**Kick-off: lifting mobile robot platform**

Our customer equips factories with automated handling. It wants a self-driving platform that runs under a parts cart, lifts it, carries it and sets it down. It adds its own carts and fleet software, and its technicians do the servicing. We plan 100 a year. It is a mid-priced product: cost matters, but downtime matters more.

**Duty**
- Payload 250 kg, its centre up to 100 mm off the deck's middle and 400 mm above the deck.
- Lift 60 mm in at most 3 s, and hold without power.
- Travel at 1.2 m/s empty and 0.8 m/s laden, both ways; turn on the spot.
- Four hours between charges, on a 48 V system.

**Carts**
- 760 mm clear between the legs; leave 30 mm each side.
- Underside 375 mm above the floor; the feet must rise at least 15 mm.
- Four 43 mm locating holes on 414 by 284 mm. The cart's frame ends 280 mm from their centre, at both ends.

**Site**
- Dry indoor concrete, 5 to 40 °C, with 4 mm steps and 10 mm hollows or humps. All driven wheels must keep their grip.
- The dock has two contacts, 20 mm wide, 130 mm apart and 60 mm above the floor, at 54.6 V and 20 A. The robot may arrive 25 mm to one side.

**Limits**
- Length 1,000 mm, mass 150 kg.
- Safety to ISO 3691-4. Stop buttons and an operator panel must stay in reach with a cart on board.
- Nose covers and panel take a 200 N push.
- One technician changes the battery with hand tools, without getting under the robot.

Processes and suppliers are open.

## Design

### What the cart and the floor demand

The carriage and deck weigh about 29 kg, so the lift raises (250 + 29) × 9.81 = 2,740 N. I expect about 168 kg for the whole robot, so 418 kg moves. I size grip, drives and posts for a stop at 1.2 m/s², which takes 418 × 1.2 = 502 N at the tyres; laden, the robot stops at only 0.8 m/s².

The cart leaves 375 mm of height. I put the deck at 335 mm with 30 mm cones on it, so the robot passes under with 10 mm to spare. Raised, the deck stands at 395 mm and the cart is 20 mm up. The panel has to stand outside the cart, so its mast is at the rear and the robot enters nose first.

### Keeping grip with six wheels on a bad floor

Two driven wheels at mid-length let it turn on the spot; four castors steady it. Six wheels on a rigid frame would leave a driven wheel hanging over a hollow.

| Choice | Option | Result |
|---|---|---|
| Drive wheels | On springs | Laden grip needs about 1,660 N on them, but the empty robot weighs only 1,650 N, so the springs would lift it off its castors |
| | **Rocker with drive wheel and front castor** | Wheel load grows with the payload |
| Drive motor | In line with the axle | 140 mm motor and 100 mm gearbox reach from x = 245 to 5, through the lift |
| | **Lengthwise, right-angle gearbox** | Leaves the middle free |
| Lift | Scissor, 480 mm arms, 150 mm high when folded | Starts at 18°, so its actuator pushes 2,740 / tan 18° = 8.4 kN |
| | **Central screw, four posts** | The screw pushes only the load |

Each rocker's pin lies 130 mm ahead of the axle, with the castor 180 mm ahead of the pin. The frame stands on the two pins and two rear castors. The drive wheels get 310/440 × 180/310 = 41 % of a centred load, or 38 % going forward, when the castors trail. With about 730 N from the empty robot that makes 1,660 N. The stop then needs a friction of 502/1,660 = 0.30, and about 0.32 in reverse, where weight shifts off the drive wheels.

Rubber buffers end the swing at 3.2° each way, which lets a drive wheel follow the floor 12 mm above or below the castors' line.

### Carrying wheel loads past the gearbox

The axle runs in two 6206 bearings in a housing spigoted into the 20 mm rocker plate. The gearbox's hollow output only turns it. Wheel load is 830 N with the payload centred and up to about 1,250 N with it off centre, 18 mm outside the outer bearing. With 750 N of side force at the 90 mm tyre radius, bending is 90 N m, or 34 MPa on the 30 mm seat.

That side force also twists the rocker on its pin, about the vertical: 750 N × 130 mm = 98 N m. The two pivot bushes therefore sit in a 58 mm boss, not in the plate alone.

| Axis | Needs | Has |
|---|---|---|
| Each drive wheel | (502 + 82 N rolling)/2 × 0.09 = 26 N m | 2.4 × 20 × 0.9 = 43 N m; gearbox rated 100 |
| Lift | 2.74 kN, plus guide friction with the load off centre: 2 × 245 N m / 80 mm × 0.15 = 0.9 kN | 0.64 × 10 × 0.8 N m on a 5 mm lead = 6.4 kN; rated 5 |
| Panel lid | 0.8 N m | two hinges, 2.4 N m |

At 150 rpm a 180 mm wheel runs at 1.41 m/s.

### A lift that is finished on the bench

A 32 × 5 ball screw stands in two 7205 angular contact bearings. The carriage slides on four 25 mm posts set on 144 by 200 mm. A load 100 mm off centre gives 245 N m, and stopping it with the deck up adds 300 N × 0.67 m = 200 N m. Shared by four posts, that is about 75 MPa at the bed, or 190 with a notch factor of 2.5 for the press fit, under the 250 or so that hardened shafting endures.

Posts, screw housing and gearbox all seat in one ground bed, bored in one set-up. The unit is then lowered onto four pillars in the frame, with a shim on each, so welding distortion never reaches the guides. Inductive switches end the 60 mm stroke; hard stops lie 2 mm beyond. The motor's brake has to hold the load.

### Pieces at 100 a year

At this volume tooling for castings or pressings would not pay back. Sheet and plate are laser-cut, so slots, windows and cable ways cost little, and bends stay straight.

| Pieces | Material | Process |
|---|---|---|
| Base plate 8 mm, pivot beam and pivot lugs, rockers 20 mm | S355 | laser, drilled, tapped, welded |
| Spines, bulkheads, posts, brackets, pillars | S235 | laser, folded or turned, welded |
| Lift bed 19 mm | S355 | laser, ground, bored |
| Lift plate 12 mm; webs 6 mm | S355; S235 | laser, welded; plate's seats then faced and bored |
| Guide posts | hardened shaft steel | cut, tapped |
| Axles, housings, pivot bosses and pins | C45 | turned; axle seats ground |
| Wheel hubs | aluminium 6061 | turned; bought tyre pressed on |
| Deck 5 mm; cones | S235; stainless 304 | laser; turned |
| End covers and side panels 1.5 mm | DC01 | laser, folded; end covers welded |
| Mast, panel shell, lid 2 mm | S355 | laser, folded, welded |
| Electrics trays | aluminium 5052 | laser, folded |
| Diffusers and windows; wheel trims | acrylic; acetal | laser |
| Charging strip; its pads | acetal; copper | laser, milled; laser |

Motors, gearboxes, ball screw, bearings, castors, tyres, battery, scanners and switchgear are bought.

### Seeing, stopping and docking

One scanner at the nose would leave the robot blind when it backs out of a cart. There is one at each end, in a slot 93 to 125 mm high that runs round both corners. Four stop buttons stand on the end covers, 362 mm from the middle, clear of the cart's frame. Sensors tell the safety controller whether the deck is up or down, and it bars travel in between.

The charging pads are 86 mm wide, so a 20 mm contact stays fully on them up to 33 mm off centre. Diodes keep them dead when no charger is connected.

### Leads beside a moving deck

Power runs on the right-hand tray and signals on the left, in ducts and saddles 12 mm or more from anything the lift moves. They cross the lift's bay in two closed ducts or below the carriage. Motor leads hang slack at the rockers. Each end cover's buttons and lights share one plugged trunk, and the side panels carry no lead.

### Building and servicing it

1. Weld the frame, ream each pair of pivot lugs in one pass, coat.
2. Pin in the finished rockers; add castors and wheels.
3. Fit the pre-wired trays and the harness, then the lift as one unit.
4. Slide in the battery; add scanners, mast, covers, charging strip and deck.

The 12 kg battery slides out forward after ten screws: six for the front cover, two for the scanner bracket and two for the clamp. None is reached from below.

### Check against the brief

| Target | Verdict |
|---|---|
| 250 kg, off-centre | Lift force and posts met; grip and tipping to be tested; by the sums below, neither the laden ramp nor the brakes alone tip the frame, if each brake stays under 0.57 N m |
| 60 mm in 3 s, held | Lift met: 60 mm at 25 mm/s, 2.4 s. Hold not shown: the load puts 0.22 N m on the motor's spring-closed brake, whose torque is still to be specified |
| 1.2 and 0.8 m/s; turn on the spot | Met: 1.41 m/s empty; 1 m/s allowed laden; each wheel has its own motor |
| Four hours, at 48 V | Voltage met; hours to be tested: 960 Wh / about 205 W = 4.7 h when new, but 3.7 h at 80 % capacity, so the battery must be larger or changed sooner |
| 30 mm beside the legs | Met: 684 mm over the trim screws leaves 38 mm |
| Under the cart; feet up 15 mm | 10 mm clear and 20 mm up on a level floor; passing under over humps to be tested. A 10 mm hump takes the whole gap, and from a 10 mm hollow the feet rise only 10 mm, so the cones must be lower and the stroke 5 mm longer |
| Cart's holes and frame end | Met: 42 mm cones; mast 10 mm clear, so the robot must stop within 10 mm of its place, which a docking trial has to show |
| 10 mm hollows and humps | Wheel travel met: 12 mm. Grip to be tested: with a rear castor over a hollow, the frame rests on three points and one drive wheel gets about a third less of its load |
| 4 mm steps | To be tested: about 620 N, against 1,000 N of grip at a friction of 0.6 |
| Dock, 25 mm off, 20 A | Met: 33 mm; charging path fused at 25 A |
| Length 1,000 mm | Met: 902 mm |
| Mass 150 kg | **Missed**: 103 frame + 33 rockers and wheels + 2 castors + 29 lift + 1 lid = 168 kg |
| 200 N push | Mast met: 200 N × 350 mm gives 41 MPa, and twist from a push at the panel's edge makes it about 200, under S355's 355; panel shell and nose skin to be tested, the nose at an estimated 130 MPa. DC01 may yield at 140, so if the test leaves a dent, the nose needs another rib or thicker skin |
| Controls in reach | Met: stop buttons 362 mm and panel over 290 mm from the middle, outside the cart's 280 mm |
| 5 to 40 °C | To be tested |
| ISO 3691-4 | To be tested, with stops on the brakes alone |
| Battery change | Met: ten screws, none from below; 200 mm battery, 212 mm opening |
| Mid-priced | Not costed; parts and labour to be priced before release |

The plate frame is what costs the mass. Before release, deck and frame must lose at least 18 kg, or more if the first robot weighs over the estimated 168, and their strength has to be worked out again. The model doesn't have this yet: it still has the 168 kg robot's deck and frame.

The rockers have a price too. If the laden robot stops harder than about 0.25 g, or 0.13 g with the load 100 mm to the front, the frame tips onto the rockers' rear buffers, and a pitching cart can drop its parts on someone. A frame 18 kg lighter tips sooner. With the load to the front, 250 kg lies 30 mm behind the pins and 715 mm above them, and 115 kg of frame and lift about 130 mm behind and above. It tips at (250 × 30 + 115 × 130)/(250 × 715 + 115 × 130) = 0.116 g, or 1.14 m/s².

A ramp of 1.2 m/s² would exceed that, so with the deck up the drives stop at 0.8 m/s². With the load 100 mm to the rear this needs a friction of about 0.26, where 1.2 m/s² would need 0.41.

The brakes close at standstill, but a power failure closes them at speed. At the motors' rated torque they would stop the laden robot at 2 × 2.4 × 20 / 0.09 / 418 = 2.6 m/s², or 0.26 g. The drive motors therefore have brakes of 0.5 N m. These give 2 × 0.5 × 20 / 0.09 = 222 N, or 247 N with the gearboxes' losses. With 82 N of rolling drag they stop the lightened robot and its load at 329/400 = 0.82 m/s², or 0.08 g, and they still hold the laden robot on a 5 % slope. A 10 mm hump under the rear castors tilts the frame by 10/440 and lowers the tipping limit to 0.093 g, which brakes of 0.57 N m would reach. The supplier must guarantee less, or the pins must move forward.

Without those losses and that drag, the brakes alone manage 222/418 = 0.53 m/s² and take 0.94 m from 1 m/s, against 0.63 m on the ramp. The scanners' laden fields, not set yet, must cover the 0.94 m, plus the way travelled before the brakes bite.

design.py (build123d, millimetres) builds the pieces and their assembly, and ends with product, the parts list, where each made piece names the folder of its shop programs. Its other words: bodies: what moves as one, the first standing still; joins: how the copies of a body hold; joints: a tree, each at 0 in the pose drawn; stops: copies that meet at the end of a range; couples: gears, screws, belts and cables; rolls: how it runs on the floor; cables: drawn only; order: each copy with the way it comes from, and how far; show: about six seconds of the product at work; along: threaded on before the wire is fixed; carries: the load of its use; yearly: how many are made in a year; spec: the ratings, loads, sizes and flows of such a product; drives: what moves each axis; tools: tool points with their payload; tolerances: datums, sizes and fits that matter, by piece. Part 1 of 4:

FILE: design.py
"""Lifting mobile robot platform: two driven wheels, four castors and a deck that rises 60 mm under a 250 kg cart."""

import math
import re
from functools import cache

from build123d import *


# x runs across the body, y from the contact end (front) to the mast end (rear); the origin is on the floor between the wheels.
SIDES = (-1, 1)
X, Y, Z = Vector(1, 0, 0), Vector(0, 1, 0), Vector(0, 0, 1)
LOW = (Align.CENTER, Align.CENTER, Align.MIN)
HIGH = (Align.CENTER, Align.CENTER, Align.MAX)
CLEAR = {3: 3.4, 4: 4.5, 5: 5.5, 6: 6.6, 8: 9, 10: 11, 12: 13}  # clearance holes, ISO 273
CLINCH = {4: 5.4, 5: 6.4, 6: 8.75}  # holes for self-clinching nuts
SINK = 2.24  # head of an ISO 10642 screw, in diameters
GAP = 0.2  # fit-up of welded and nested sheet

# Skin
HALF_W, SKIRT_Z, SHOULDER_Z, DECK_Z = 332, 30, 295, 335
TOP_X = HALF_W - (DECK_Z - SHOULDER_Z)  # the long edges are chamfered at 45 degrees
SKIN_T, HOOD_FLANGE = 1.5, 25
SEAM_Y, SEAM = 280, 1
COVER_HOLE = 6.6  # wide, so that the covers can be set on the welded frame
PLAN = [(HALF_W, 335), (297, 388), (165, 444)]  # corners of an end cover from above
NOSE_X, NOSE_Y = PLAN[2]
CREASES = [(PLAN[0][1], DECK_Z), (390, 311), (423, 279), (NOSE_Y, 229)]  # folds of the hood from the side
CORNER_Z = 282  # where the corner facets meet
SLOT_Y, SLOT_LOW, SLOT_HIGH, SILL_W = 312, 93, 125, 18
COVER_SCREW_Y, COVER_SCREW_Z = 22, (45, 257)  # to each side of the seam
HAND_SLOT, HAND_SLOT_AT = (44, 16), (231, 256)
EDGE_HOLE, EDGE_HOLE_Y = 22, 123
POCKET, BAFFLE_L, BAFFLE_X, BAFFLE_Z = (38, 60, 22), 100, 279, 316  # keep a finger in a slot or in the notch from the lift
LIGHT_H, LIGHT_Z, LONG_LIGHT, SHORT_LIGHT, LIGHT_RISE, LIGHT_FROM = 18, 198, 306, 98, 28, 14
LIGHT_TILT = math.degrees(math.atan(LIGHT_RISE / SHORT_LIGHT))
DIFFUSER_T, DIFFUSER_H, LIGHT_SPACER, LIGHT_STUD, BOARD_T = 3, 48, 10, 20, 1.6
LONG_STUDS, SHORT_STUDS = [(-120, 17), (0, -17), (120, 17)], [(-35, 17), (35, -17)]
LONG_BOARD, SHORT_BOARD, STUD_HOLE = (300, 44), (96, 44), 3.7
WINDOW, WINDOW_Z, WINDOW_T = (54, 34), 152, 2
PANE = (WINDOW[0] + 20, WINDOW[1] + 8)
NOSE_RIB_W, UPPER_RIB_T, UPPER_RIB_Z, RIB_HOLE, LOWER_RIB_T, LOWER_RIB_X = 30, 2, 171, 14, 3, 240  # ribs behind each hood's nose
BUTTON_HOLE, BUTTON_DOWN, STOP_X, START_X = 22.3, 29, 240, (200, 160)  # on the hood's first slope
ARCH_Z, ARCH_R, TRIM_R, TRIM_T, TRIM_LOW_Z = 98, 97, 114, 8, 44
RECESS, RECESS_DEEP, RECESS_Y, RECESS_Z = 74, 30, 210, 135
SWITCH_PITCH, SWITCH_CHANNEL, SWITCH_TOP, PANEL_GAP = 48, (89, 25), 180, 0.5  # the main switch stands on the frame, clear of the panel

# Charging strip
STRIP, STRIP_CORNER, STRIP_Z, STRIP_SCREW_X, STRIP_SINK = (270, 42, 15), 10, 60, 122, (13, 9)
STRIP_SLEEVE, STRIP_HOLE, WASHER_M6 = 10, 10.2, 1.6  # steel sleeves take the screws' pull
PAD, PAD_X, PAD_PITCH = (86, 38, 5), 65, 32
NOSE_WINDOW, NOSE_SCREW_X = (312, 48), 148
NOSE_PLATE = (324, 56, 3)  # carries the strip, behind the bumper's window
TERMINAL_HOLE, SOCKET_HOLE, INSERT, INSERT_HOLE = 18, 10.5, (6, 7), 7.5  # the inserts' holes are blind, as the pads are live

# Deck
DECK, DECK_T, DECK_GAP = (551, 555), 5, 2.5
DECK_SCREW_X, DECK_SCREW_Y = (167, 257), 220
CONE_PITCH, CONE_D, CONE_TIP, CONE_H, CONE_RIM = (414, 284), 42, 12, 30, 4
CONE_STUD, CONE_RELIEF = 20, (9.4, 4)  # M12 with its relief to DIN 76
GUARD, GUARD_H, GUARD_T = (548, 552), 68, 2  # closes the gap under the raised deck

# Mast and operator panel
MAST_W, MAST_FRONT, MAST_BACK, MAST_T = 86, 292, 334, 2
MAST_Y = (MAST_FRONT + MAST_BACK) / 2
MAST_SCREW_X, MAST_SCREW_Z = 30, (365, 556)
FOOT, FOOT_Y, FOOT_SCREWS = (120, 53, 6), 308, (102, 24)  # half of it lies in a notch of the hood
MAST_WAY = (60, 24)  # cable way through foot and bridge
TIE = (MAST_W - 2 * MAST_T - GAP, 20, 5)
ANTENNA_X, ANTENNA_Z, ANTENNA_H = 74, 428, 107
PANEL_Y, PANEL_Z, PANEL_TILT = 443, 482, 35  # its lower front edge, and its lean from upright
PANEL_W, PANEL_H, PANEL_RIM, PANEL_DEEP, PANEL_T = 240, 230, 22, 45, 2
BACK_W, BACK_INSET = 192, 34
HEAD, HEAD_UP, HEAD_SCREWS = (132, 68, 3), 146, (114, 46)
GROMMET, HEAD_WAY, HEAD_WAY_UP = (25, 32, 38, 2.5), 41, 152  # bore, hole, rim and lip of the grommet
BEZEL_SCREW_UP, BEZEL_LIP = (15, PANEL_H - 15), 18
BEZEL_GAP = 0.3  # all round the bezel in the shell's mouth, before both are coated
VENT, VENT_X, VENT_UP = (26, 5), (37, 51, 65), 56  # slots in the panel's back, to each side of the mast
DISPLAY, DISPLAY_BODY, DISPLAY_UP, DISPLAY_SCREWS = (190, 112, 7), (170, 96, 28), 158, (180, 102)
SERVICE_X, SERVICE_UP = 55, 81  # brake release and charging socket, under the lid
LID_W, LID_H, LID_GAP, LID_FROM, LID_FACE_FROM, LID_OPEN = 220, 22, 1.5, 49, 66, 119.5
HINGE_X, HINGE_SIZE, HINGE_T, HINGE_BARREL, HINGE_PITCH = 56, 40, 5, 11, 25
LID_STOP, GRIP, GRIP_PITCH = (44, 18, 6), (110, 8, 6), 80

# Frame
BASE_Z, BASE_T = 40, 8  # its top face
INNER_X = HALF_W - SKIN_T
SPINE_X, SPINE_T, SPINE_TOP = 118, 4, 192
BULKHEAD_Y, BULKHEAD_T, BULKHEAD_TOP = 276, 5, 255
DOOR_W, DOOR_TOP, ARCHWAY_X = 212, 216, (126, 308)  # openings for battery and castors
SPINE_WAY, SPINE_WAY_PITCH, SPINE_WAY_Z, ENCODER_WAY_Z = (130, 90), 180, 117, 48  # cable ways; the middle one clears the wheel encoder
BEAM_T, BEAM_Y, BEAM_W, BEAM_WAIST, BEAM_RIB, BEAM_RIB_Y = 6, -80, 85, 44, (50, 8), -100  # carries the rockers' pins across the base plate
BEAM_TOP = BASE_Z + BEAM_T
SHELF_Z, SHELF_T = 155, 5  # above the swing of the front castors
SHELF_TOP = SHELF_Z + SHELF_T
CASTOR_WAY, CASTOR_WAY_Z, SIDE_WAY, SIDE_WAY_AT = (140, 34), 173, (32, 36), (300, 228)  # cable ways in the bulkheads
POST_W, POST_T, POST_TOP = 60, 6, 272
FRAME_X, FRAME_Y = INNER_X - POST_T, NOSE_Y - SKIN_T - NOSE_PLATE[2]
GUSSET_CORNER, SHACKLE_HOLE, SHACKLE_AT = 25, 16, (320, 168)  # the robot is hoisted or towed by these holes
NOSE_LUG, NOSE_LUG_X = (28, 34, 6), 145
BRIDGE, BRIDGE_Z, LEG_Z, LEG_W = (252, 52, 8), 332, (140, 212), 15  # carries the mast on the rear bulkhead

# Running gear
WHEEL_D, WHEEL_W, TRACK, BAND_D, HUB_DISH, HUB_PCD = 180, 50, 630, 142, 120, 40
HUB_D, TYRE_PRESS, HUB_LIP = 134, 0.15, 2  # the tyre's bore, its interference and the lip that it is pressed against
AXLE_Z, WHEEL_ROOM = WHEEL_D / 2, WHEEL_D + 12
CASTOR_X, CASTOR_Y, CASTOR_ROOM = 215, 310, 95
CASTOR_H, CASTOR_D, CASTOR_TRAIL, CASTOR_BOLTS, CASTOR_PAD = 128, 100, 38, (80, 60), (90, 10)  # the pad's length and thickness
PAD_TOP, PAD_END = CASTOR_H + CASTOR_PAD[1], CASTOR_Y + CASTOR_PAD[0] / 2
# Each rocker is a bogie, with a drive wheel behind its pin and a front castor ahead of it. The frame stands on the two pins and the
# rear castors, so the drive wheels take two fifths of whatever lies on the deck.
ROCKER_X, ROCKER_T, PIVOT_Y, PIVOT_Z = 245, 20, -130, 80  # inner face of a rocker, and its pin
ROCKER_NOSE, ROCKER_CHIN, ROCKER_TAIL = [(-258, CASTOR_H), (-258, 118), (-235, 108)], -212, (84, 92)  # clear of the castor's sweep
ROCKER_PAD_T, ROCKER_PAD_LAP, ROCKER_PAD_Y = 12, 10, (-190, -215)  # how far it stands over the arm's faces; its tongue
PIN_D, BUSH_D, BUSH_L, BUSH_FLANGE, BOSS_D, BOSS_L, LUG_T, LUG_R, LUG_W = 20, 23, 15, 1.5, 34, 38, 12, 22, 48
BOSS_SPIGOT, BOSS_FLANGE, BOSS_PCD = 32, (60, 8), 46
PIVOT_L = ROCKER_T + BOSS_L
LUG_OFF = PIVOT_L / 2 + BUSH_FLANGE + 0.5  # from the middle of a pivot to each lug, with room for the welding
BUFFER_Y, BUFFER_D, BUFFER_H, BUFFER_STUD = (-198, 70), 20, 15, 8  # under a rocker's nose and tail
ROCK = 3.2  # degrees each way to a buffer: a drive wheel follows the floor 12 mm above or below the castors' line
WHEEL_BEARING, THRUST_BEARING = (30, 62, 16), (25, 52, 15)  # 6206 and 7205
HOUSING_PILOT, HOUSING_FLANGE, HOUSING_PCD, FLANGE_T = 72, 108, 92, 10
HOUSING_X = ROCKER_X + ROCKER_T
BEARING_X, SPACER_L = HOUSING_X - 6, 14
SHOULDER_X = BEARING_X + 2 * WHEEL_BEARING[2] + SPACER_L
HUB_X = (TRACK + WHEEL_W) / 2 - 10  # where the hub seats on the axle
KEY_W, KEY_H, KEY_DEEP, KEYED_D = 8, 7, 4, 25  # DIN 6885 and its shaft
AXLE_KEY, AXLE_KEY_X, STUB_D = 40, 190, 12
ENCODER_D, ENCODER_L, ENCODER_COLLAR, ENCODER_PITCH, STUB_L = 58, 45, (1, 8), 72, 20  # its collar lies toward the gearbox
THRUST_PILOT, THRUST_FLANGE, THRUST_PCD, THRUST_D, CAP_PCD, CAP_T = 60, 112, 96, 80, 66, 6
SCREW_END_D, SCREW_KEY, SCREW_KEY_DEEP = 20, (36, 6, 6), 3.5  # the ball screw's driven end, with its key to DIN 6885
# Servo motors with the usual 80 and 60 mm square flanges, and their right-angle gearboxes
DRIVE = dict(frame=80, length=140, pilot=70, pcd=90, screw=6, shaft=19, reach=35, key=6, cube=90, thick=80, neck=75, ratio=20,
             rim=HOUSING_FLANGE, flange=20, seat=HOUSING_PILOT, bolts=HOUSING_PCD, sleeve=38, bore=KEYED_D, keyway=(KEY_W, 15.8))
HOIST = dict(frame=60, length=110, pilot=50, pcd=70, screw=5, shaft=14, reach=30, key=5, cube=64, thick=48, neck=60, ratio=10,
             rim=THRUST_FLANGE, flange=12, seat=THRUST_PILOT, bolts=THRUST_PCD, sleeve=30, bore=SCREW_END_D, keyway=(SCREW_KEY[1], 12.8))
ENCODER_X = ROCKER_X - DRIVE["flange"] - DRIVE["thick"]

# Lift
STROKE, OVERRUN, LEAD = 60, 2, 5  # the switches end the stroke, and the stops lie beyond them
BED, BED_Z, PILLARS, PILLAR_D = (224, 248, 19), 110, (190, 124), 22
BED_TOP, BED_SHIM = BED_Z + BED[2], 0.5  # each pillar's shim is chosen, 0.1 to 1, to bring the four seats into one plane
THRUST_Z, CAP_GAP = BED_TOP + 2, 0.4  # the outer rings stand proud of their housing, so that the cap clamps them
CAP_Z = THRUST_Z + 2 * THRUST_BEARING[2]
LOCK_SPACER, LOCK_THREAD = 7, (BED_Z + 5, THRUST_Z - 4)  # the thread runs on under the spacer, so that the nut clamps the inner rings
GUIDES, GUIDE_D, GUIDE_SEAT, GUIDE_PLAY = (144, 200), 25, 15, 0.08
GUIDE_BUSH, GUIDE_PILOT, GUIDE_PCD = (40, 112, 62, 8), 20, 51  # outside, length, flange and its thickness; the end above the flange
LIFT_PLATE, SPOT_FACE, NUT_SEAT, FIXTURE_HOLES = (228, 270, 12), 1, 82, (160, 40)
NUT_PILOT, NUT_PCD, NUT_HOLES = 50, 65, (0, 45, 135, 180, 225, 315)  # DIN 69051 nut
LIFT_Z = BED_TOP + OVERRUN + GUIDE_BUSH[1] - GUIDE_PILOT
LIFT_TOP = LIFT_Z - SPOT_FACE + LIFT_PLATE[2]
GUIDE_TOP = LIFT_Z + GUIDE_PILOT + STROKE + OVERRUN
SCREW_END, SCREW_KEY_Z, SCREW_TOP, WASHER_T = 60, 84, 325, 5
WEB_X, WEB_T, RIB_Y, RIB_H, CROSS_BAR = 105, 6, 44, 50, (540, 30, 15)
SENSOR_X, SENSOR_Y, SENSOR_Z, SENSOR_CHANNEL = -67, 160, (LIFT_Z, LIFT_TOP + STROKE), (66, 20)
SENSOR_PITCH, SENSOR_SLOT = 26, (24, 12.3)  # at each end of the stroke, a switch for the drive and one for the safety controller

# Electrics
BRACKET_T = 3
BATTERY, BATTERY_Y = (200, 200, 160), -232
CLAMP_W, CLAMP_T, CLAMP_Z, CLAMP_SCREWS = 100, 4, (145, 247), [(-35, 236), (35, 236)]
FOAM, FOAM_FITTED = (90, 36, 8), 5.5  # the clamp's pads are squeezed by 30 %
BATTERY_Z = BASE_Z + BRACKET_T
SCANNER, SCANNER_Y, SCANNER_SCREWS, CAMERA_Y, CAMERA_Z, CAMERA_PITCH = (80, 80), 390, (56, 40), 422, 138, 62
WINGS, WING_X, WING_PITCH, DOWEL = (250, 56), 115, 28, (6, 16)  # a screw and a dowel to each side of the battery's way out
TRAY_OUT, TRAY_SCREW_X, TRAY_SCREW_Z, TRAY_SHIM, TRAY_WAY, DUCT_X = 284, (160, 240), 215, 1, (44, 28), 248
TRAY_Z = SPINE_TOP + BRACKET_T
BAY_X, DUCT, DUCT_PITCH, RAIL_H = 175, (38, 460, 45), 400, 7.5
CROSS_DUCT_L = 220
SERVO_X, SERVO_Y, SERVO, SERVO_PITCH = (140, 175, 210), -170, (30, 150, 66), 166
COMPUTER_Y, COMPUTER, COMPUTER_PITCH = -175, (100, 150, 55), 166
POWER_RAIL, SIGNAL_RAIL = (100, 320), (55, 180)  # middle and length
BLOCK_Y, CONTACTOR_Y, RESISTOR_Y, BREAKER_Y, SAFETY_Y, TERMINALS_Y = -10, (62, 112, 225), 145, 178, 25, 112
IO_BOARD, IO_Y, IO_SCREWS, STANDOFF = (90, 80), 210, (80, 70), (4.2, 10)
CONVERTER_AT, CONVERTER, CONVERTER_PITCH = (180, 125), (80, 90, 40), 104
ROUTER_AT, ROUTER, ROUTER_PITCH = (-175, 125), (80, 70, 34), 84
IMU_AT, IMU, IMU_PITCH = (60, 205), (36, 36, 22), 48
PAD_UNIT, PAD_UNIT_Y, PAD_UNIT_PITCH = (52, 130), 327, 146  # brake release, charge module and brake chopper stand over the castors
JUNCTION, JUNCTION_PITCH, JUNCTION_X, JUNCTION_Y, JUNCTION_Z = (28, 90, 18), 104, 195, 307, 239  # an end cover's leads meet in one plug
SADDLE, SADDLE_WAY = (19, 19, 1.5), (14, 20)  # foot and opening of a wire saddle
SPEAKER_AT, SPEAKER_PITCH = (-275, 160), 54


def at(origin, z=Z, x=None):
    """A place whose z axis points the given way."""
    return Location(Plane(origin=origin, x_dir=x, z_dir=z))


def grid(pitch, x=0, y=0):
    """The four corners of a hole pattern about (x, y)."""
    return [(x + i * pitch[0] / 2, y + j * pitch[1] / 2) for j in SIDES for i in SIDES]


def pair(pitch, x=0, y=0):
    """Two holes in a row along y."""
    return [(x, y + j * pitch / 2) for j in SIDES]


def circle(pcd, count=4, start=45):
    """Holes evenly spaced on a bolt circle."""
    return [polar(pcd / 2, start + 360 * k / count) for k in range(count)]


def holes(d, points, on=Location(), deep=None):
    """Drills the piece in hand: right through, or only so deep under the face."""
    with Locations(*[on * Pos(*point) for point in points]):
        Cylinder(d / 2, 2 * (deep or 60), mode=Mode.SUBTRACT)


def sunk_holes(d, points, z):
    """Holes for ISO 10642 screws in the face at z."""
    with Locations(*[(*point, z) for point in points]):
        CounterSinkHole(CLEAR[d] / 2, SINK * d / 2, counter_sink_angle=90)


def contour(steps):
    """The (diameter, z) corners of a turned outline; a third number chamfers that corner."""
    corners = []
    for k, (d, z, *size) in enumerate(steps):
        if not size:
            corners.append((d, z))
            continue
        for other in (steps[k - 1], steps[(k + 1) % len(steps)]):
            way = Vector((other[0] - d) / 2, other[1] - z).normalized() * size[0]
            corners.append((round(d + 2 * way.X, 3), round(z + way.Y, 3)))
    return corners


def half_section(steps):
    """The sketch that is revolved about z."""
    with BuildSketch(Plane.XZ) as half:
        Polygon(*[(d / 2, z) for d, z in contour(steps)], align=None)
    return half.sketch


def groove(floor, z, width):
    """Cuts a groove round the shaft in hand, down to the diameter floor."""
    with BuildSketch(Plane.XY.offset(z)) as ring:
        Circle(floor)
        Circle(floor / 2, mode=Mode.SUBTRACT)
    extrude(ring.sketch, amount=width, mode=Mode.SUBTRACT)


def folded(facets, inside, t, folds, beside=()):
    """Sheet t thick behind flat facets, with bends of inner radius t between the pairs in folds.

    Where a facet meets any other, of this piece or beside it, both stop short for a corner weld."""
    facets = [[Vector(p) for p in corners] for corners in (*facets, *beside)]
    normals = []
    for corners in facets:
        normal = sum((a.cross(b) for a, b in zip(corners, corners[1:] + corners[:1])), Vector()).normalized()
        if normal.dot(corners[0] - Vector(inside)) < 0:
            corners.reverse()
            normal = -normal
        normals.append(normal)

    def neighbour(i, a, b):
        way = (b - a).normalized()
        for j, corners in enumerate(facets):
            for p, q in zip(corners, corners[1:] + corners[:1]):
                in_line = max((p - a).cross(way).length, (q - a).cross(way).length) < 1e-3
                if j != i and in_line and min((p - a).dot(way), (b - a).length) - max((q - a).dot(way), 0) > 1:
                    return j

    solids, tangents = [], {}
    for i, corners in enumerate(facets[:len(facets) - len(beside)]):
        lines = []
        for a, b in zip(corners, corners[1:] + corners[:1]):
            j, inward = neighbour(i, a, b), normals[i].cross(b - a).normalized()
            lean = 0 if j is None else math.tan(math.radians(normals[i].get_angle(normals[j]) / 2))
            back = 0 if j is None else 2 * t * lean if (i, j) in folds or (j, i) in folds else t * lean + GAP / 4
            lines.append((a + inward * back, (b - a).normalized(), inward, j))
        trimmed = [p + way * ((q - p).dot(inward) / way.dot(inward)) for (p, way, _, _), (q, _, inward, _) in zip(lines[-1:] + lines, lines)]
        tangents.update({(i, line[3]): ends for line, ends in zip(lines, zip(trimmed, trimmed[1:] + trimmed[:1]))})
        solids.append(Solid.extrude(Face(Wire.make_polygon(trimmed)), -normals[i] * t))
    for i, j in folds:
        (a, b), (d, c) = tangents[i, j], tangents[j, i]
        way = (b - a).normalized()
        start, end = max(0, (c - a).dot(way)), min((b - a).length, (d - a).dot(way))
        first, last = a + way * start, a + way * end
        strip = Face(Wire.make_polygon([first, last, last - normals[i] * t, first - normals[i] * t]))
        solids.append(Solid.revolve(strip, normals[i].get_angle(normals[j]), Axis(a - normals[i] * 2 * t, normals[i].cross(normals[j]))))
    return solids[0].fuse(*solids[1:], tol=1e-4).clean()


def bent(path, span, t, plane=Plane.YZ):
    """A strip folded along a path (its outer face, in the plane), across the given span."""
    corner = lambda point, across: plane.from_local_coords((*point, across))
    facets = [[corner(a, span[0]), corner(b, span[0]), corner(b, span[1]), corner(a, span[1])] for a, b in zip(path, path[1:])]
    middle = corner([sum(v) / len(path) for v in zip(*path)], 0)
    return folded(facets, middle, t, [(k, k + 1) for k in range(len(facets) - 1)])


def tray(x, y, walls, t):
    """A floor with its underside on z = 0 and upright walls; walls gives the height at -y, +x, +y and -x."""
    floor = [(x[0], y[0], 0), (x[1], y[0], 0), (x[1], y[1], 0), (x[0], y[1], 0)]
    sides = [[a, b, (*b[:2], high), (*a[:2], high)] for a, b, high in zip(floor, floor[1:] + floor[:1], walls) if high]
    return folded([floor, *sides], (sum(x) / 2, sum(y) / 2, t), t, [(0, k + 1) for k in range(len(sides))])


# ---------------------------------------------------------------- End covers, drawn at the mast end

def on_facet(a, b, c, crease):
    """Where a fold of the hood meets the plane through three corners."""
    normal = (b - a).cross(c - a)
    return Vector(normal.dot(a - Vector(0, *crease)) / normal.X, *crease)


def flip(corners):
    return [Vector(-p.X, p.Y, p.Z) for p in map(Vector, corners)]


def wall(a, b, low, high):
    """An upright facet between two corners of the plan."""
    return [(*a, low), (*b, low), (*b, high), (*a, high)]


COVER_Y = SEAM_Y + SEAM / 2
INSIDE = (0, 0, SLOT_HIGH)
SHOULDER, CORNER = Vector(*PLAN[0], SHOULDER_Z), Vector(*PLAN[1], CORNER_Z)
RIDGE = [Vector(TOP_X, COVER_Y, DECK_Z), Vector(TOP_X, *CREASES[0])]  # the hood's edge, from the seam to the slot
RIDGE.append(on_facet(SHOULDER, RIDGE[1], CORNER, CREASES[1]))
RIDGE.append(on_facet(CORNER, RIDGE[2], Vector(NOSE_X, *CREASES[3]), CREASES[2]))
RIDGE += [Vector(NOSE_X, *CREASES[3]), Vector(NOSE_X, NOSE_Y, SLOT_HIGH)]
HOOD = [[a, b, *flip([b, a])] for a, b in zip(RIDGE, RIDGE[1:])]
CHEEK = [
    [(HALF_W, y, z) for y, z in [(COVER_Y, SKIRT_Z), (PLAN[0][1], SKIRT_Z), (PLAN[0][1], SLOT_LOW), (SLOT_Y, SLOT_LOW),
                                 (SLOT_Y, SLOT_HIGH), (PLAN[0][1], SLOT_HIGH), (PLAN[0][1], SHOULDER_Z), (COVER_Y, SHOULDER_Z)]],
    [(*PLAN[0], SLOT_HIGH), (*PLAN[1], SLOT_HIGH), CORNER, SHOULDER],
    [(*PLAN[1], SLOT_HIGH), RIDGE[5], RIDGE[4], CORNER],
    [(HALF_W, COVER_Y, SHOULDER_Z), SHOULDER, RIDGE[1], RIDGE[0]],
    [SHOULDER, CORNER, RIDGE[2], RIDGE[1]],
    [CORNER, RIDGE[4], RIDGE[3], RIDGE[2]],
]
OUTLINE = PLAN + [(-x, y) for x, y in reversed(PLAN)]
BUMPER = [wall(a, b, SKIRT_Z, SLOT_LOW) for a, b in zip(OUTLINE, OUTLINE[1:])]

ENDS = (Rot(0, 0, 180), Location())  # front, rear
SLOPE = (Vector(0, *CREASES[1]) - Vector(0, *CREASES[0])).normalized()
BUTTON_ROW = at(Vector(0, *CREASES[0]) + SLOPE * BUTTON_DOWN, X.cross(SLOPE), X)
SWEEP = (Vector(*PLAN[1]) - Vector(*PLAN[2])).normalized()  # along the facet beside the nose


def nose_face(z):
    return at((0, NOSE_Y, z), Y, -X)


def side_face(side):
    """The outer face of a long side; its x is the robot's y on the right, its y is height."""
    return at((side * HALF_W, 0, 0), side * X, side * Y)


def cheek_face(side):
    """The middle of a short light."""
    middle = Vector(*PLAN[2], LIGHT_Z + LIGHT_RISE / 2) + SWEEP * (LIGHT_FROM + SHORT_LIGHT / 2)
    out = Vector(-side * SWEEP.Y, SWEEP.X, 0)
    return at((side * middle.X, middle.Y, middle.Z), out, Z.cross(out))


def hood():
    flange = wall(*[(side * (TOP_X - HOOD_FLANGE), COVER_Y) for side in SIDES], DECK_Z - HOOD_FLANGE, DECK_Z)  # stiffens the edge at the deck
    with BuildPart() as sheet:
        add(folded([*HOOD, flange], (0, PLAN[0][1], SLOT_HIGH), SKIN_T, [(0, 1), (1, 2), (2, 3), (3, 4), (0, 5)], CHEEK + [flip(facet) for facet in CHEEK]))
        with BuildSketch(nose_face(0)):
            with Locations((0, LIGHT_Z)):
                Rectangle(LONG_LIGHT, LIGHT_H)
            with Locations((0, WINDOW_Z)):
                Rectangle(*WINDOW)
        extrude(amount=-SKIN_T, mode=Mode.SUBTRACT)
        holes(BUTTON_HOLE, [(side * STOP_X, 0) for side in SIDES], BUTTON_ROW, 3)
    return sheet.part


def make_front_hood():
    return hood()


def make_rear_hood():
    """Notched round the mast's foot, so that the cover slides off while the mast stays."""
    end, out = Vector(0, *CREASES[0]) + SLOPE * 2.5, X.cross(SLOPE) * 5
    with BuildPart() as sheet:
        add(hood())
        holes(BUTTON_HOLE, [(x, 0) for x in START_X], BUTTON_ROW, 3)
        with BuildSketch(Plane.YZ):
            Polygon(*[(p.Y, p.Z) for p in (end - out, end + out)], (SEAM_Y, DECK_Z + 5), (SEAM_Y, DECK_Z - 5), align=None)
        extrude(amount=FOOT[0] / 2 + 1.5, both=True, mode=Mode.SUBTRACT)
        with Locations((0, COVER_Y, DECK_Z)):
            Box(BRIDGE[0] + 8, 4 * SKIN_T, 2 * HOOD_FLANGE, mode=Mode.SUBTRACT)  # the flange passes the bridge
    return sheet.part


def make_right_cheek():
    with BuildPart() as sheet:
        add(folded(CHEEK, INSIDE, SKIN_T, [(0, 1), (1, 2), (0, 3), (1, 4), (2, 5)], HOOD + BUMPER))
        with BuildSketch(cheek_face(1)):  # the light rises toward the corner
            Polygon(*[(i * SHORT_LIGHT / 2, (j * LIGHT_H - i * LIGHT_RISE) / 2) for i, j in ((-1, -1), (1, -1), (1, 1), (-1, 1))], align=None)
        extrude(amount=3, both=True, mode=Mode.SUBTRACT)
        holes(COVER_HOLE, [(SEAM_Y + COVER_SCREW_Y, z) for z in COVER_SCREW_Z], side_face(1), 3)
    return sheet.part


def make_left_cheek():
    with BuildPart() as sheet:
        add(mirror(make_right_cheek(), Plane.YZ, mode=Mode.PRIVATE))
    return sheet.part


def make_rear_bumper():
    with BuildPart() as sheet:
        add(folded(BUMPER, INSIDE, SKIN_T, [(0, 1), (1, 2), (2, 3), (3, 4)], [CHEEK[0], flip(CHEEK[0])]))
    return sheet.part


NOSE_SCREWS, STRIP_SCREWS, TERMINAL_HOLES = [[(side * x, 0) for side in SIDES] for x in (NOSE_SCREW_X, STRIP_SCREW_X, PAD_X)]


def make_front_bumper():
    with BuildPart() as sheet:
        add(make_rear_bumper())
        with BuildSketch(nose_face(STRIP_Z)):
            RectangleRounded(*NOSE_WINDOW, 2)
        extrude(amount=-SKIN_T, mode=Mode.SUBTRACT)
    return sheet.part


def make_nose_plate():
    """Welded behind the bumper's window, so that the charging strip comes away with the cover."""
    with BuildPart() as plate:
        with BuildSketch():
            RectangleRounded(*NOSE_PLATE[:2], 2)
        extrude(amount=NOSE_PLATE[2])
        for d, points in ((COVER_HOLE, NOSE_SCREWS), (CLINCH[6], STRIP_SCREWS), (TERMINAL_HOLE, TERMINAL_HOLES)):
            holes(d, points)
    return plate.part


def make_sill():
    """The floor of the scanner slot, welded inside the bumper's top edge."""
    with BuildPart() as sill:
        with BuildSketch():
            Polygon((HALF_W, 0), *OUTLINE, (-HALF_W, 0), align=None)
            rim = offset(amount=-SKIN_T - GAP / 2, kind=Kind.INTERSECTION)
            offset(rim, amount=-SILL_W, kind=Kind.INTERSECTION, mode=Mode.SUBTRACT)
            Rectangle(2 * HALF_W, 2 * SLOT_Y, mode=Mode.SUBTRACT)
            RectangleRounded(SCANNER[0] + 8, 2 * SCANNER_Y + SCANNER[0] + 4, 4, mode=Mode.SUBTRACT)
        extrude(amount=SKIN_T)
    return sill.part


def make_lower_nose_rib():
    """Welded behind the hood's lower edge, and on round both corners."""
    with BuildPart() as rib:
        with BuildSketch():
            Polygon((HALF_W, 0), *OUTLINE, (-HALF_W, 0), align=None)
            rim = offset(amount=-SKIN_T, kind=Kind.INTERSECTION)
            offset(rim, amount=-NOSE_RIB_W, kind=Kind.INTERSECTION, mode=Mode.SUBTRACT)
            with Locations((0, NOSE_Y)):
                Rectangle(2 * LOWER_RIB_X, NOSE_Y, mode=Mode.INTERSECT)
            with Locations((0, SCANNER_Y)):
                Circle(SCANNER[0] / 2, mode=Mode.SUBTRACT)
        extrude(amount=LOWER_RIB_T)
    return rib.part


def make_upper_nose_rib():
    """Welded behind the nose, between window and light; the light's plugs pass through it."""
    with BuildPart() as rib:
        with BuildSketch():
            Rectangle(2 * (NOSE_X - 1), NOSE_RIB_W, align=(Align.CENTER, Align.MAX))
            Rectangle(PANE[0] + 2, 2 * WINDOW_T + 1, mode=Mode.SUBTRACT)
        extrude(amount=UPPER_RIB_T)
        holes(RIB_HOLE, [(-x, -DIFFUSER_T - LIGHT_SPACER + 1.5) for x in LONG_PLUGS])
    return rib.part


def light_plate(size, t, studs, hole):
    with BuildPart() as plate:
        with BuildSketch():
            RectangleRounded(*size, 2)
        extrude(amount=t)
        holes(hole, studs)
    return plate.part


def make_long_diffuser():
    return light_plate((LONG_LIGHT + 8, DIFFUSER_H), DIFFUSER_T, LONG_STUDS, 5)


def make_short_diffuser():
    return light_plate((SHORT_LIGHT + 11, DIFFUSER_H), DIFFUSER_T, SHORT_STUDS, 5)


def make_long_light_board():
    return light_plate(LONG_BOARD, BOARD_T, LONG_STUDS, STUD_HOLE)


def make_short_light_board():
    return light_plate(SHORT_BOARD, BOARD_T, SHORT_STUDS, STUD_HOLE)


def make_camera_window():
    with BuildPart() as pane:
        with BuildSketch():
            RectangleRounded(*PANE, 3)
        extrude(amount=WINDOW_T)
    return pane.part


def make_charging_strip():
    length, height, thick = STRIP
    with BuildPart() as strip:
        with BuildSketch():
            RectangleRounded(length, height, STRIP_CORNER)
        extrude(amount=thick)
        with Locations(*[(side * PAD_X, 0, thick) for side in SIDES]):
            Box(PAD[0] + 2 * GAP, height, PAD[2], align=HIGH, mode=Mode.SUBTRACT)  # seats of the pads
        with Locations(*[(side * STRIP_SCREW_X, 0, thick) for side in SIDES]):
            CounterBoreHole(STRIP_HOLE / 2, STRIP_SINK[0] / 2, STRIP_SINK[1])
        holes(SOCKET_HOLE, [(side * PAD_X, 0) for side in SIDES])
        holes(INSERT[0], [(side * PAD_X + k * PAD_PITCH, 0) for side in SIDES for k in SIDES], Pos(0, 0, thick - PAD[2]), INSERT_HOLE)
    return strip.part


def make_charging_pad():
    with BuildPart() as pad:
        with BuildSketch():
            RectangleRounded(*PAD[:2], 2)
        extrude(amount=PAD[2])
        sunk_holes(5, [(k * PAD_PITCH, 0) for k in (-1, 0, 1)], PAD[2])
    return pad.part


# ---------------------------------------------------------------- Sides

TRIM_MID = (ARCH_R + TRIM_R) / 2
TRIM_SCREWS = [(x, ARCH_Z + y) for x, y in (polar(TRIM_MID, angle) for angle in range(0, 181, 45))] + [(side * TRIM_MID, TRIM_LOW_Z) for side in SIDES]


def arch(radius):
    """The wheel opening and its trim: a half circle on straight legs that end at the skirt."""
    with BuildSketch() as opening:
        with Locations((0, ARCH_Z)):
            Circle(radius)
            Rectangle(2 * radius, radius, align=(Align.CENTER, Align.MAX))
        Rectangle(2 * radius, 2 * SKIRT_Z, mode=Mode.SUBTRACT)
    return opening.sketch


def side_panel():
    half = SEAM_Y - SEAM / 2
    path = [(HALF_W, SKIRT_Z), (HALF_W, SHOULDER_Z), (TOP_X, DECK_Z), (DECK[0] / 2 + DECK_GAP, DECK_Z)]
    with BuildPart() as sheet:
        add(bent(path, (-half, half), SKIN_T, Plane.XZ))
        extrude(side_face(1) * arch(ARCH_R), amount=3, both=True, mode=Mode.SUBTRACT)
        with BuildSketch(side_face(1)):
            with Locations(HAND_SLOT_AT):
                SlotOverall(*HAND_SLOT, rotation=90)
        extrude(amount=-SKIN_T, mode=Mode.SUBTRACT)
        holes(COVER_HOLE, [(end * (SEAM_Y - COVER_SCREW_Y), z) for end in SIDES for z in COVER_SCREW_Z], side_face(1), 3)
        holes(CLINCH[4], TRIM_SCREWS, side_face(1), 3)
    return sheet.part


def make_left_panel():
    with BuildPart() as sheet:
        add(mirror(side_panel(), Plane.YZ, mode=Mode.PRIVATE))
    return sheet.part


def make_right_panel():
    with BuildPart() as sheet:
        add(side_panel())
        with BuildSketch(side_face(1)):
            with Locations((RECESS_Y, RECESS_Z)):
                Rectangle(RECESS, RECESS)
        extrude(amount=-SKIN_T, mode=Mode.SUBTRACT)
        with BuildSketch(at((TOP_X, EDGE_HOLE_Y, DECK_Z), X + Z, Y)):  # finger notch through the top fold
            Rectangle(EDGE_HOLE, 14)
        extrude(amount=8, both=True, mode=Mode.SUBTRACT)
    return sheet.part


def make_switch_recess():
    span = (-RECESS / 2 - SKIN_T, RECESS / 2 + SKIN_T)
    with BuildPart() as box:
        add(tray(span, span, [RECESS_DEEP] * 4, SKIN_T))
        holes(12, [(0, 0)])
        holes(CLEAR[4], grid((SWITCH_PITCH, SWITCH_PITCH)))
    return box.part


def make_switch_bracket():
    """A channel on the base plate; switch and recess are screwed to its web."""
    half, lip = SWITCH_CHANNEL[0] / 2, SWITCH_CHANNEL[1]
    with BuildPart() as bracket:
        add(bent([(-half, lip), (-half, 0), (half, 0), (half, lip)], (RECESS_Z - SWITCH_TOP, RECESS_Z - BASE_Z), BRACKET_T, Plane.XZ))
        holes(12, [(0, 0)])
        holes(CLEAR[4], grid((SWITCH_PITCH, SWITCH_PITCH)))
    return bracket.part


def make_slot_pocket():
    """Closes the room behind a hand slot; it is welded to the corner post, and stays when the panel is off."""
    with BuildPart() as pocket:
        add(tray(*[(-size / 2, size / 2) for size in POCKET[:2]], [POCKET[2]] * 4, SKIN_T))
    return pocket.part


def make_notch_baffle():
    """An angle under the finger notch, from the panel's top flange to its chamfer."""
    chamfer_x = TOP_X + DECK_Z - BAFFLE_Z - SKIN_T * (1 + math.sqrt(2))
    with BuildPart() as baffle:
        add(bent([(BAFFLE_X, DECK_Z - SKIN_T), (BAFFLE_X, BAFFLE_Z), (chamfer_x, BAFFLE_Z)], (-BAFFLE_L / 2, BAFFLE_L / 2), SKIN_T, Plane.XZ))
    return baffle.part


def make_wheel_trim():
    with BuildPart() as trim:
        extrude(arch(TRIM_R), amount=TRIM_T)
        extrude(arch(ARCH_R), amount=TRIM_T, mode=Mode.SUBTRACT)
        holes(CLEAR[4], TRIM_SCREWS)
    return trim.part


# ---------------------------------------------------------------- Deck

DECK_SCREWS = [(side * x, end * DECK_SCREW_Y) for end in SIDES for side in SIDES for x in DECK_SCREW_X]
CONE = [(0, -CONE_STUD), (12, -CONE_STUD, 1.2), (12, 0), (CONE_D, 0, 0.5), (CONE_D, CONE_RIM), (CONE_TIP, CONE_H), (0, CONE_H)]


def make_deck():
    with BuildPart() as deck:
        with BuildSketch():
            RectangleRounded(*DECK, 3)
        extrude(amount=DECK_T)
        holes(12.5, grid(CONE_PITCH))
        sunk_holes(5, DECK_SCREWS, DECK_T)
    return deck.part


def make_deck_guard():
    x, y = GUARD[0] / 2, GUARD[1] / 2
    with BuildPart() as guard:
        add(bent([(x, -y + GUARD_T + GAP), (x, y), (-x, y)], (-GUARD_H, 0), GUARD_T, Plane.XY))
    return guard.part


def make_cone():
    with BuildPart() as cone:
        revolve(half_section(CONE), Axis.Z)
        groove(CONE_RELIEF[0], 0, -CONE_RELIEF[1])
    return cone.part


# ---------------------------------------------------------------- Mast and operator panel

PANEL = at((0, PANEL_Y, PANEL_Z), Vector(0, *polar(1, PANEL_TILT)), -X)  # y up its slope, z out of its front
HEAD_FACE = -PANEL_DEEP - HEAD[2]
MAST_Z = BRIDGE_Z + FOOT[2]
HINGES = [at((side * HINGE_X, PANEL_H, LID_GAP / 2), Y, Z) for side in SIDES]
HINGE_HOLES = [[(leaf * HINGE_PITCH / 2, k * HINGE_PITCH / 2) for k in SIDES] for leaf in SIDES]  # fixed leaf, moving leaf
LID_CHAMFER = Vector(0, LID_FACE_FROM - LID_FROM, LID_H - LID_GAP)
GRIP_AT = at(Vector(0, LID_FROM, LID_GAP) + LID_CHAMFER / 2, X.cross(LID_CHAMFER), X)


def panel_point(up, out):
    """The robot's (y, z) of a point on the panel's middle plane."""
    point = (PANEL * Pos(0, up, out)).position
    return point.Y, point.Z


def slope_to(point, y, angle):
    """From a point (y, z) along a slope to the given y."""
    return y, point[1] + (y - point[0]) * math.tan(math.radians(angle))


def frame(width, low, high, z):
    return [(-width / 2, low, z), (width / 2, low, z), (width / 2, high, z), (-width / 2, high, z)]


def band(a, b):
    """The four facets between two frames."""
    return [[a[k], a[(k + 1) % 4], b[(k + 1) % 4], b[k]] for k in range(4)]


def make_mast():
    half, front, bend = MAST_W / 2, MAST_FRONT + MAST_T, MAST_BACK - 2 * MAST_T
    peak = panel_point(HEAD_UP + HEAD[1] / 2, HEAD_FACE)
    back_top = slope_to(peak, MAST_BACK, PANEL_TILT - 90)
    with BuildPart() as mast:
        add(bent([(half, front), (half, MAST_BACK), (-half, MAST_BACK), (-half, front)], (MAST_Z, peak[1]), MAST_T, Plane.XY))
        with BuildSketch(Plane.YZ):  # the seat of the head plate
            Polygon((front, MAST_Z), (MAST_BACK, MAST_Z), back_top, (bend, back_top[1]), slope_to(peak, bend, PANEL_TILT - 90),
                    peak, slope_to(peak, front, PANEL_TILT), align=None)
        extrude(amount=MAST_W, both=True, mode=Mode.INTERSECT)
        holes(6.5, [(MAST_Y, ANTENNA_Z)], Location(Plane.YZ))
    return mast.part


def make_mast_cover():
    lip = panel_point(HEAD_UP + HEAD[1] / 2 + MAST_T + 0.5, -PANEL_DEEP - GAP)
    with BuildPart() as cover:
        add(bent([(MAST_FRONT, MAST_Z + GAP), slope_to(lip, MAST_FRONT, PANEL_TILT), lip], (-MAST_W / 2, MAST_W / 2), MAST_T))
        holes(CLEAR[4], [(side * MAST_SCREW_X, z) for side in SIDES for z in MAST_SCREW_Z], at((0, MAST_FRONT, 0), -Y, X), 3)
    return cover.part


def make_mast_tie():
    with BuildPart() as tie:
        Box(*TIE, align=LOW)
        holes(4, [(side * MAST_SCREW_X, 0) for side in SIDES])
    return tie.part


def mast_plate(size, y, screw_hole):
    """A plate with its middle at y, drawn about the mast's axis."""
    with BuildPart() as plate:
        with BuildSketch():
            with Locations((0, y - MAST_Y)):
                RectangleRounded(*size[:2], 3)
            RectangleRounded(*MAST_WAY, 6, mode=Mode.SUBTRACT)
        extrude(amount=size[2])
        holes(screw_hole, grid(FOOT_SCREWS))
    return plate.part


def make_mast_foot():
    return mast_plate(FOOT, FOOT_Y, CLEAR[6])


def make_mast_head():
    with BuildPart() as head:
        with BuildSketch():
            RectangleRounded(*HEAD[:2], 4)
        extrude(amount=HEAD[2])
        holes(CLEAR[5], grid(HEAD_SCREWS))
        holes(HEAD_WAY, [(0, HEAD_WAY_UP - HEAD_UP)])
    return head.part


BEZEL_SCREWS = [at((side * PANEL_W / 2, up, -PANEL_RIM / 2), side * X) for side in SIDES for up in BEZEL_SCREW_UP]


def make_panel_shell():
    back = frame(BACK_W, BACK_INSET, PANEL_H - BACK_INSET, -PANEL_DEEP)
    waist, mouth = frame(PANEL_W, 0, PANEL_H, -PANEL_RIM), frame(PANEL_W, 0, PANEL_H, 0)
    folds = [(0, k) for k in range(1, 5)] + [(k, k + 4) for k in range(1, 5)]
    with BuildPart() as shell:
        add(folded([back, *band(back, waist), *band(waist, mouth)], (0, PANEL_H / 2, 0), PANEL_T, folds))
        holes(CLINCH[5], grid(HEAD_SCREWS, y=HEAD_UP), Pos(0, 0, -PANEL_DEEP), 3)
        holes(GROMMET[1], [(0, HEAD_WAY_UP)])
        with BuildSketch(Plane.XY.offset(-PANEL_DEEP)):
            with Locations(*[(side * x, VENT_UP) for side in SIDES for x in VENT_X]):
                SlotOverall(*VENT, rotation=90)
        extrude(amount=PANEL_T, mode=Mode.SUBTRACT)
        for hinge in HINGES:
            holes(CLINCH[4], HINGE_HOLES[0], hinge, 3)
        for screw in BEZEL_SCREWS:
            holes(CLEAR[4], [(0, 0)], screw, 3)
    return shell.part


def make_panel_bezel():
    inset = PANEL_T + BEZEL_GAP
    half = PANEL_W / 2 - inset
    with BuildPart() as bezel:
        add(bent([(-half, -BEZEL_LIP), (-half, 0), (half, 0), (half, -BEZEL_LIP)], (-PANEL_H + inset, -inset), PANEL_T, Plane.XZ))
        with Locations((0, DISPLAY_UP)):
            Box(DISPLAY_BODY[0] + 1, DISPLAY_BODY[1] + 1, 2 * PANEL_T, mode=Mode.SUBTRACT)
        holes(CLEAR[3], grid(DISPLAY_SCREWS, y=DISPLAY_UP))
        holes(BUTTON_HOLE, [(side * SERVICE_X, SERVICE_UP) for side in SIDES])
        for screw in BEZEL_SCREWS:
            holes(CLINCH[4], [(0, 0)], screw, 6)
    return bezel.part


def make_lid():
    face, rim = frame(LID_W, LID_FACE_FROM, PANEL_H, LID_H), frame(PANEL_W, LID_FROM, PANEL_H, LID_GAP)
    with BuildPart() as lid:
        add(folded([face, *band(face, rim)], (0, PANEL_H / 2, 0), PANEL_T, [(0, k) for k in range(1, 5)]))
        for hinge in HINGES:
            holes(CLINCH[4], HINGE_HOLES[1], hinge, 3)
        holes(CLEAR[3], [(side * GRIP_PITCH / 2, 0) for side in SIDES], GRIP_AT, 3)
    return lid.part


def make_lid_stop():
    """Stands on the lid between the hinges, and meets the shell when the lid is open."""
    width, high, thick = LID_STOP
    with BuildPart() as stop:
        with BuildSketch() as outline:
            Trapezoid(width + 4, high, 80, align=(Align.CENTER, Align.MIN))
            fillet(outline.vertices().group_by(Axis.Y)[-1], 4)
        extrude(amount=thick)
    return stop.part


def make_lid_grip():
    with BuildPart() as grip:
        Box(*GRIP, align=LOW)
        holes(3, [(side * GRIP_PITCH / 2, 0) for side in SIDES])
    return grip.part


# ---------------------------------------------------------------- Welded frame, brackets and trays

CASTORS = grid((2 * CASTOR_X, 2 * CASTOR_Y))
WHEEL_HOLES, CAP_HOLES = circle(HUB_PCD, 6, 0), circle(CAP_PCD, start=0)
SCANNER_HOLES = [(x, SCANNER_Y + y) for x, y in grid(SCANNER_SCREWS)]
WING_SCREWS, WING_DOWELS = [[(side * WING_X, SCANNER_Y + k * WING_PITCH / 2) for side in SIDES] for k in SIDES]
DOWEL_SLIP = DOWEL[0] + 0.1
SPEAKER_HOLES = grid((SPEAKER_PITCH, SPEAKER_PITCH))[::3]
FLOOR_SCREWS = [*pair(CONVERTER_PITCH, *CONVERTER_AT), *pair(ROUTER_PITCH, *ROUTER_AT), *pair(IMU_PITCH, *IMU_AT),
                *[(SPEAKER_AT[0] + x, SPEAKER_AT[1] + y) for x, y in SPEAKER_HOLES]]
TRAY_SCREWS = [(side * x, TRAY_SCREW_Z) for side in SIDES for x in TRAY_SCREW_X]
BATTERY_WINDOW, PILLAR_THREAD = (140, 90), 20


def both_ends(points):
    return [(x, end * y) for end in SIDES for x, y in points]


def make_base_plate():
    with BuildPart() as base:
        with BuildSketch():
            Rectangle(2 * FRAME_X, 2 * SEAM_Y + POST_W)
            RectangleRounded(2 * NOSE_LUG_X + NOSE_LUG[0] + 4, 2 * FRAME_Y, 2)
            with Locations(*CASTORS):
                Circle(CASTOR_ROOM, mode=Mode.SUBTRACT)
            with Locations(*[(side * FRAME_X, 0) for side in SIDES]):
                RectangleRounded(2 * (FRAME_X - TRAY_OUT), WHEEL_ROOM, 8, mode=Mode.SUBTRACT)  # wheel
                RectangleRounded(2 * (FRAME_X - ENCODER_X + 5), HOUSING_FLANGE + 4, 8, mode=Mode.SUBTRACT)  # gearbox
            with Locations((0, BATTERY_Y + 12)):
                RectangleRounded(*BATTERY_WINDOW, 15, mode=Mode.SUBTRACT)
        extrude(amount=-BASE_T)
        holes(56, [SPEAKER_AT])
        holes(12, both_ends(SCANNER_HOLES))  # room for the screws' heads
        holes(DOWEL[0], both_ends(WING_DOWELS))  # reamed H7 for the m6 pins
        holes(6, both_ends(WING_SCREWS))
        holes(4, FLOOR_SCREWS)
    return base.part


def beam_outline():
    """One half, from the middle out: narrow between battery and lift, and cut back for the wheel."""
    back, front, waist, knee = BEAM_Y, BEAM_Y - BEAM_W, BEAM_Y - BEAM_WAIST, BATTERY[0] / 2 + 8
    end, wheel = FRAME_X - 3, -WHEEL_ROOM / 2 - 4
    return [(TRAY_OUT + wheel - back, back), (TRAY_OUT, wheel), (end, wheel), (end, front), (knee + waist - front, front), (knee, waist)]


def make_pivot_beam():
    half = beam_outline()
    with BuildPart() as beam:
        with BuildSketch():
            Polygon(*[(-x, y) for x, y in half], *reversed(half), align=None)
        extrude(amount=BEAM_T)
    return beam.part

def make_beam_rib():
    """Stands on the beam, from spine to spine."""
    with BuildPart() as rib:
        Box(2 * SPINE_X, *BEAM_RIB, align=(Align.CENTER, Align.MIN, Align.CENTER))
    return rib.part


def make_spine():
    knee, waist = beam_outline()[-1]
    notch = (waist - (SPINE_X + SPINE_T - knee) - 1, BEAM_Y + 1)
    with BuildPart() as spine:
        with BuildSketch():
            Rectangle(2 * BULKHEAD_Y, SPINE_TOP - BASE_Z, align=(Align.CENTER, Align.MIN))
            with Locations((0, SPINE_WAY_Z - BASE_Z)), GridLocations(2 * SPINE_WAY_PITCH, 0, 2, 1):
                RectangleRounded(*SPINE_WAY, 25, mode=Mode.SUBTRACT)
            with Locations((0, ENCODER_WAY_Z - BASE_Z)):
                RectangleRounded(SPINE_WAY[0], SPINE_WAY_Z + SPINE_WAY[1] / 2 - ENCODER_WAY_Z, 25, align=(Align.CENTER, Align.MIN), mode=Mode.SUBTRACT)
            with Locations((sum(notch) / 2, 0)):
                Rectangle(notch[1] - notch[0], 2 * BEAM_T, mode=Mode.SUBTRACT)
        extrude(amount=SPINE_T)
    return spine.part


def bulkhead(archway_top, junction_x):
    with BuildPart() as plate:
        with BuildSketch():
            with Locations((0, BASE_Z)):
                Rectangle(2 * FRAME_X, BULKHEAD_TOP - BASE_Z, align=(Align.CENTER, Align.MIN))
            RectangleRounded(DOOR_W, 2 * DOOR_TOP, 5, mode=Mode.SUBTRACT)
            with GridLocations(sum(ARCHWAY_X), 0, 2, 1):
                RectangleRounded(ARCHWAY_X[1] - ARCHWAY_X[0], 2 * archway_top, 8, mode=Mode.SUBTRACT)
            with Locations(*[(side * CASTOR_X, CASTOR_WAY_Z) for side in SIDES]):
                RectangleRounded(*CASTOR_WAY, 12, mode=Mode.SUBTRACT)
            with Locations(*[(side * SIDE_WAY_AT[0], SIDE_WAY_AT[1]) for side in SIDES]):
                RectangleRounded(*SIDE_WAY, 8, mode=Mode.SUBTRACT)
        extrude(amount=BULKHEAD_T)
        holes(COVER_HOLE, TRAY_SCREWS)
        holes(4, [(junction_x + side * JUNCTION_PITCH / 2, JUNCTION_Z) for side in SIDES])
    return plate.part


def make_bulkhead():
    """At the rear, where it bears on the castor pads' tongues."""
    with BuildPart() as plate:
        add(bulkhead(PAD_TOP, JUNCTION_X))
        holes(12, [(side * (CASTOR_X + k * CASTOR_BOLTS[0] / 2), PAD_TOP) for side in SIDES for k in SIDES])  # keeps the weld off the castor's tapped holes
    return plate.part


def make_front_bulkhead():
    """The rockers swing in its archways, which run up into the cable ways."""
    with BuildPart() as plate:
        add(bulkhead(SHELF_Z, -JUNCTION_X))
        with Locations(*[(side * CASTOR_X, SHELF_Z) for side in SIDES]):
            Box(*CASTOR_WAY, 4 * BULKHEAD_T, mode=Mode.SUBTRACT)
        holes(6, CLAMP_SCREWS)
    return plate.part


UNIT_HOLES = [(side * PAD_UNIT_PITCH / 2, PAD_UNIT_Y - CASTOR_Y) for side in SIDES]


def shelf_outline():
    """From gusset to corner post; drawn about the castor's axis, and turned over for the other hand."""
    inner, outer, back, end = SPINE_X + SPINE_T, FRAME_X, BULKHEAD_Y + BULKHEAD_T, PAD_END
    with BuildSketch() as outline:
        with Locations((-CASTOR_X, -CASTOR_Y)):
            Polygon((inner, back), (outer, back), (outer, CASTOR_Y), (outer - 24, end), (inner, end), align=None)
    return outline.sketch


def make_castor_pad():
    """A shelf with a tongue under the bulkhead."""
    with BuildPart() as pad:
        with BuildSketch():
            add(shelf_outline())
            with Locations((sum(ARCHWAY_X) / 2 - CASTOR_X, 0)):
                RectangleRounded(ARCHWAY_X[1] - ARCHWAY_X[0] - 20, CASTOR_PAD[0], 8)
        extrude(amount=CASTOR_PAD[1] / 2, both=True)
        holes(8, grid(CASTOR_BOLTS))
        holes(4, UNIT_HOLES)
    return pad.part


def make_module_shelf():
    with BuildPart() as shelf:
        extrude(shelf_outline(), amount=SHELF_T / 2, both=True)
        holes(4, UNIT_HOLES)
    return shelf.part


def make_castor_gusset():
    """Carries a spine on beyond the bulkhead."""
    back = BULKHEAD_Y + BULKHEAD_T
    with BuildPart() as gusset:
        with BuildSketch():
            Polygon((back, BASE_Z), (PAD_END, BASE_Z), (PAD_END, SPINE_TOP - GUSSET_CORNER), (PAD_END - GUSSET_CORNER, SPINE_TOP), (back, SPINE_TOP), align=None)
        extrude(amount=SPINE_T / 2, both=True)
        holes(SHACKLE_HOLE, [SHACKLE_AT])
    return gusset.part


PILLAR_H = BED_Z - BED_SHIM - BASE_Z
PILLAR = [(0, 0), (PILLAR_D, 0, 1), (PILLAR_D, PILLAR_H, 0.5), (0, PILLAR_H)]


def make_bed_pillar():
    with BuildPart() as pillar:
        revolve(half_section(PILLAR), Axis.Z)
        holes(8, [(0, 0)], Pos(0, 0, PILLAR_H), PILLAR_THREAD)
        holes(6.8, [(0, 0)], Pos(0, 0, PILLAR_H), PILLAR_THREAD + 4)
    return pillar.part


def make_corner_post():
    with BuildPart() as post:
        with BuildSketch():
            with Locations((0, BASE_Z - BASE_T)):
                RectangleRounded(POST_W, POST_TOP - BASE_Z + BASE_T, 2, align=(Align.CENTER, Align.MIN))
        extrude(amount=POST_T)
        holes(5, [(k * COVER_SCREW_Y, z) for k in SIDES for z in COVER_SCREW_Z])
    return post.part


def make_nose_lug():
    """Takes the push of the charger; the battery slides out between the two."""
    with BuildPart() as lug:
        Box(*NOSE_LUG, align=(Align.CENTER, Align.MIN, Align.CENTER))
        holes(5, [(NOSE_SCREW_X - NOSE_LUG_X, STRIP_Z - BASE_Z)])
    return lug.part


def make_pivot_lug():
    with BuildPart() as lug:
        with BuildSketch() as outline:
            Polygon((-LUG_W / 2, BEAM_TOP - PIVOT_Z), (LUG_W / 2, BEAM_TOP - PIVOT_Z), (LUG_R - 2, LUG_R), (2 - LUG_R, LUG_R), align=None)
            fillet(outline.vertices().group_by(Axis.Y)[-1], 12)
        extrude(amount=LUG_T)
        holes(PIN_D, [(0, 0)])
        holes(6, [(0, 0)], at((0, LUG_R, LUG_T / 2), Y), LUG_R)  # set screw
    return lug.part


def make_battery_tray():
    half = BATTERY[0] / 2 + BRACKET_T + 0.5
    with BuildPart() as pan:
        add(tray((-half, half), (-BATTERY[1] / 2, BATTERY[1] / 2 + BRACKET_T + 0.5), (0, 25, 25, 25), BRACKET_T))
        with BuildSketch():
            RectangleRounded(BATTERY[0] - 50, BATTERY[1] - 50, 15)
        extrude(amount=BRACKET_T, mode=Mode.SUBTRACT)
    return pan.part


BATTERY_FRONT, BATTERY_TOP = BATTERY_Y - BATTERY[1] / 2, BATTERY_Z + BATTERY[2]


def make_battery_clamp():
    """Screwed hard against the bulkhead, from the front; it hooks over the battery's front edge."""
    back, front, under = -BULKHEAD_Y - BULKHEAD_T, BATTERY_FRONT - FOAM_FITTED - CLAMP_T, BATTERY_TOP + FOAM_FITTED
    middle, span = (back + front) / 2, (-CLAMP_W / 2, CLAMP_W / 2)
    with BuildPart() as clamp:
        add(bent([(back, CLAMP_Z[1]), (back, under), (middle, under)], span, CLAMP_T))
        add(bent([(middle, under + CLAMP_T), (front, under + CLAMP_T), (front, CLAMP_Z[0])], span, CLAMP_T))
        holes(CLEAR[6], CLAMP_SCREWS, at((0, back, 0), -Y, X), CLAMP_T)
    return clamp.part


def make_battery_pad():
    with BuildPart() as pad:
        Box(*FOAM, align=LOW)
    return pad.part


def make_mast_bridge():
    return mast_plate(BRIDGE, BULKHEAD_Y + BULKHEAD_T + BRIDGE[1] / 2, 6)
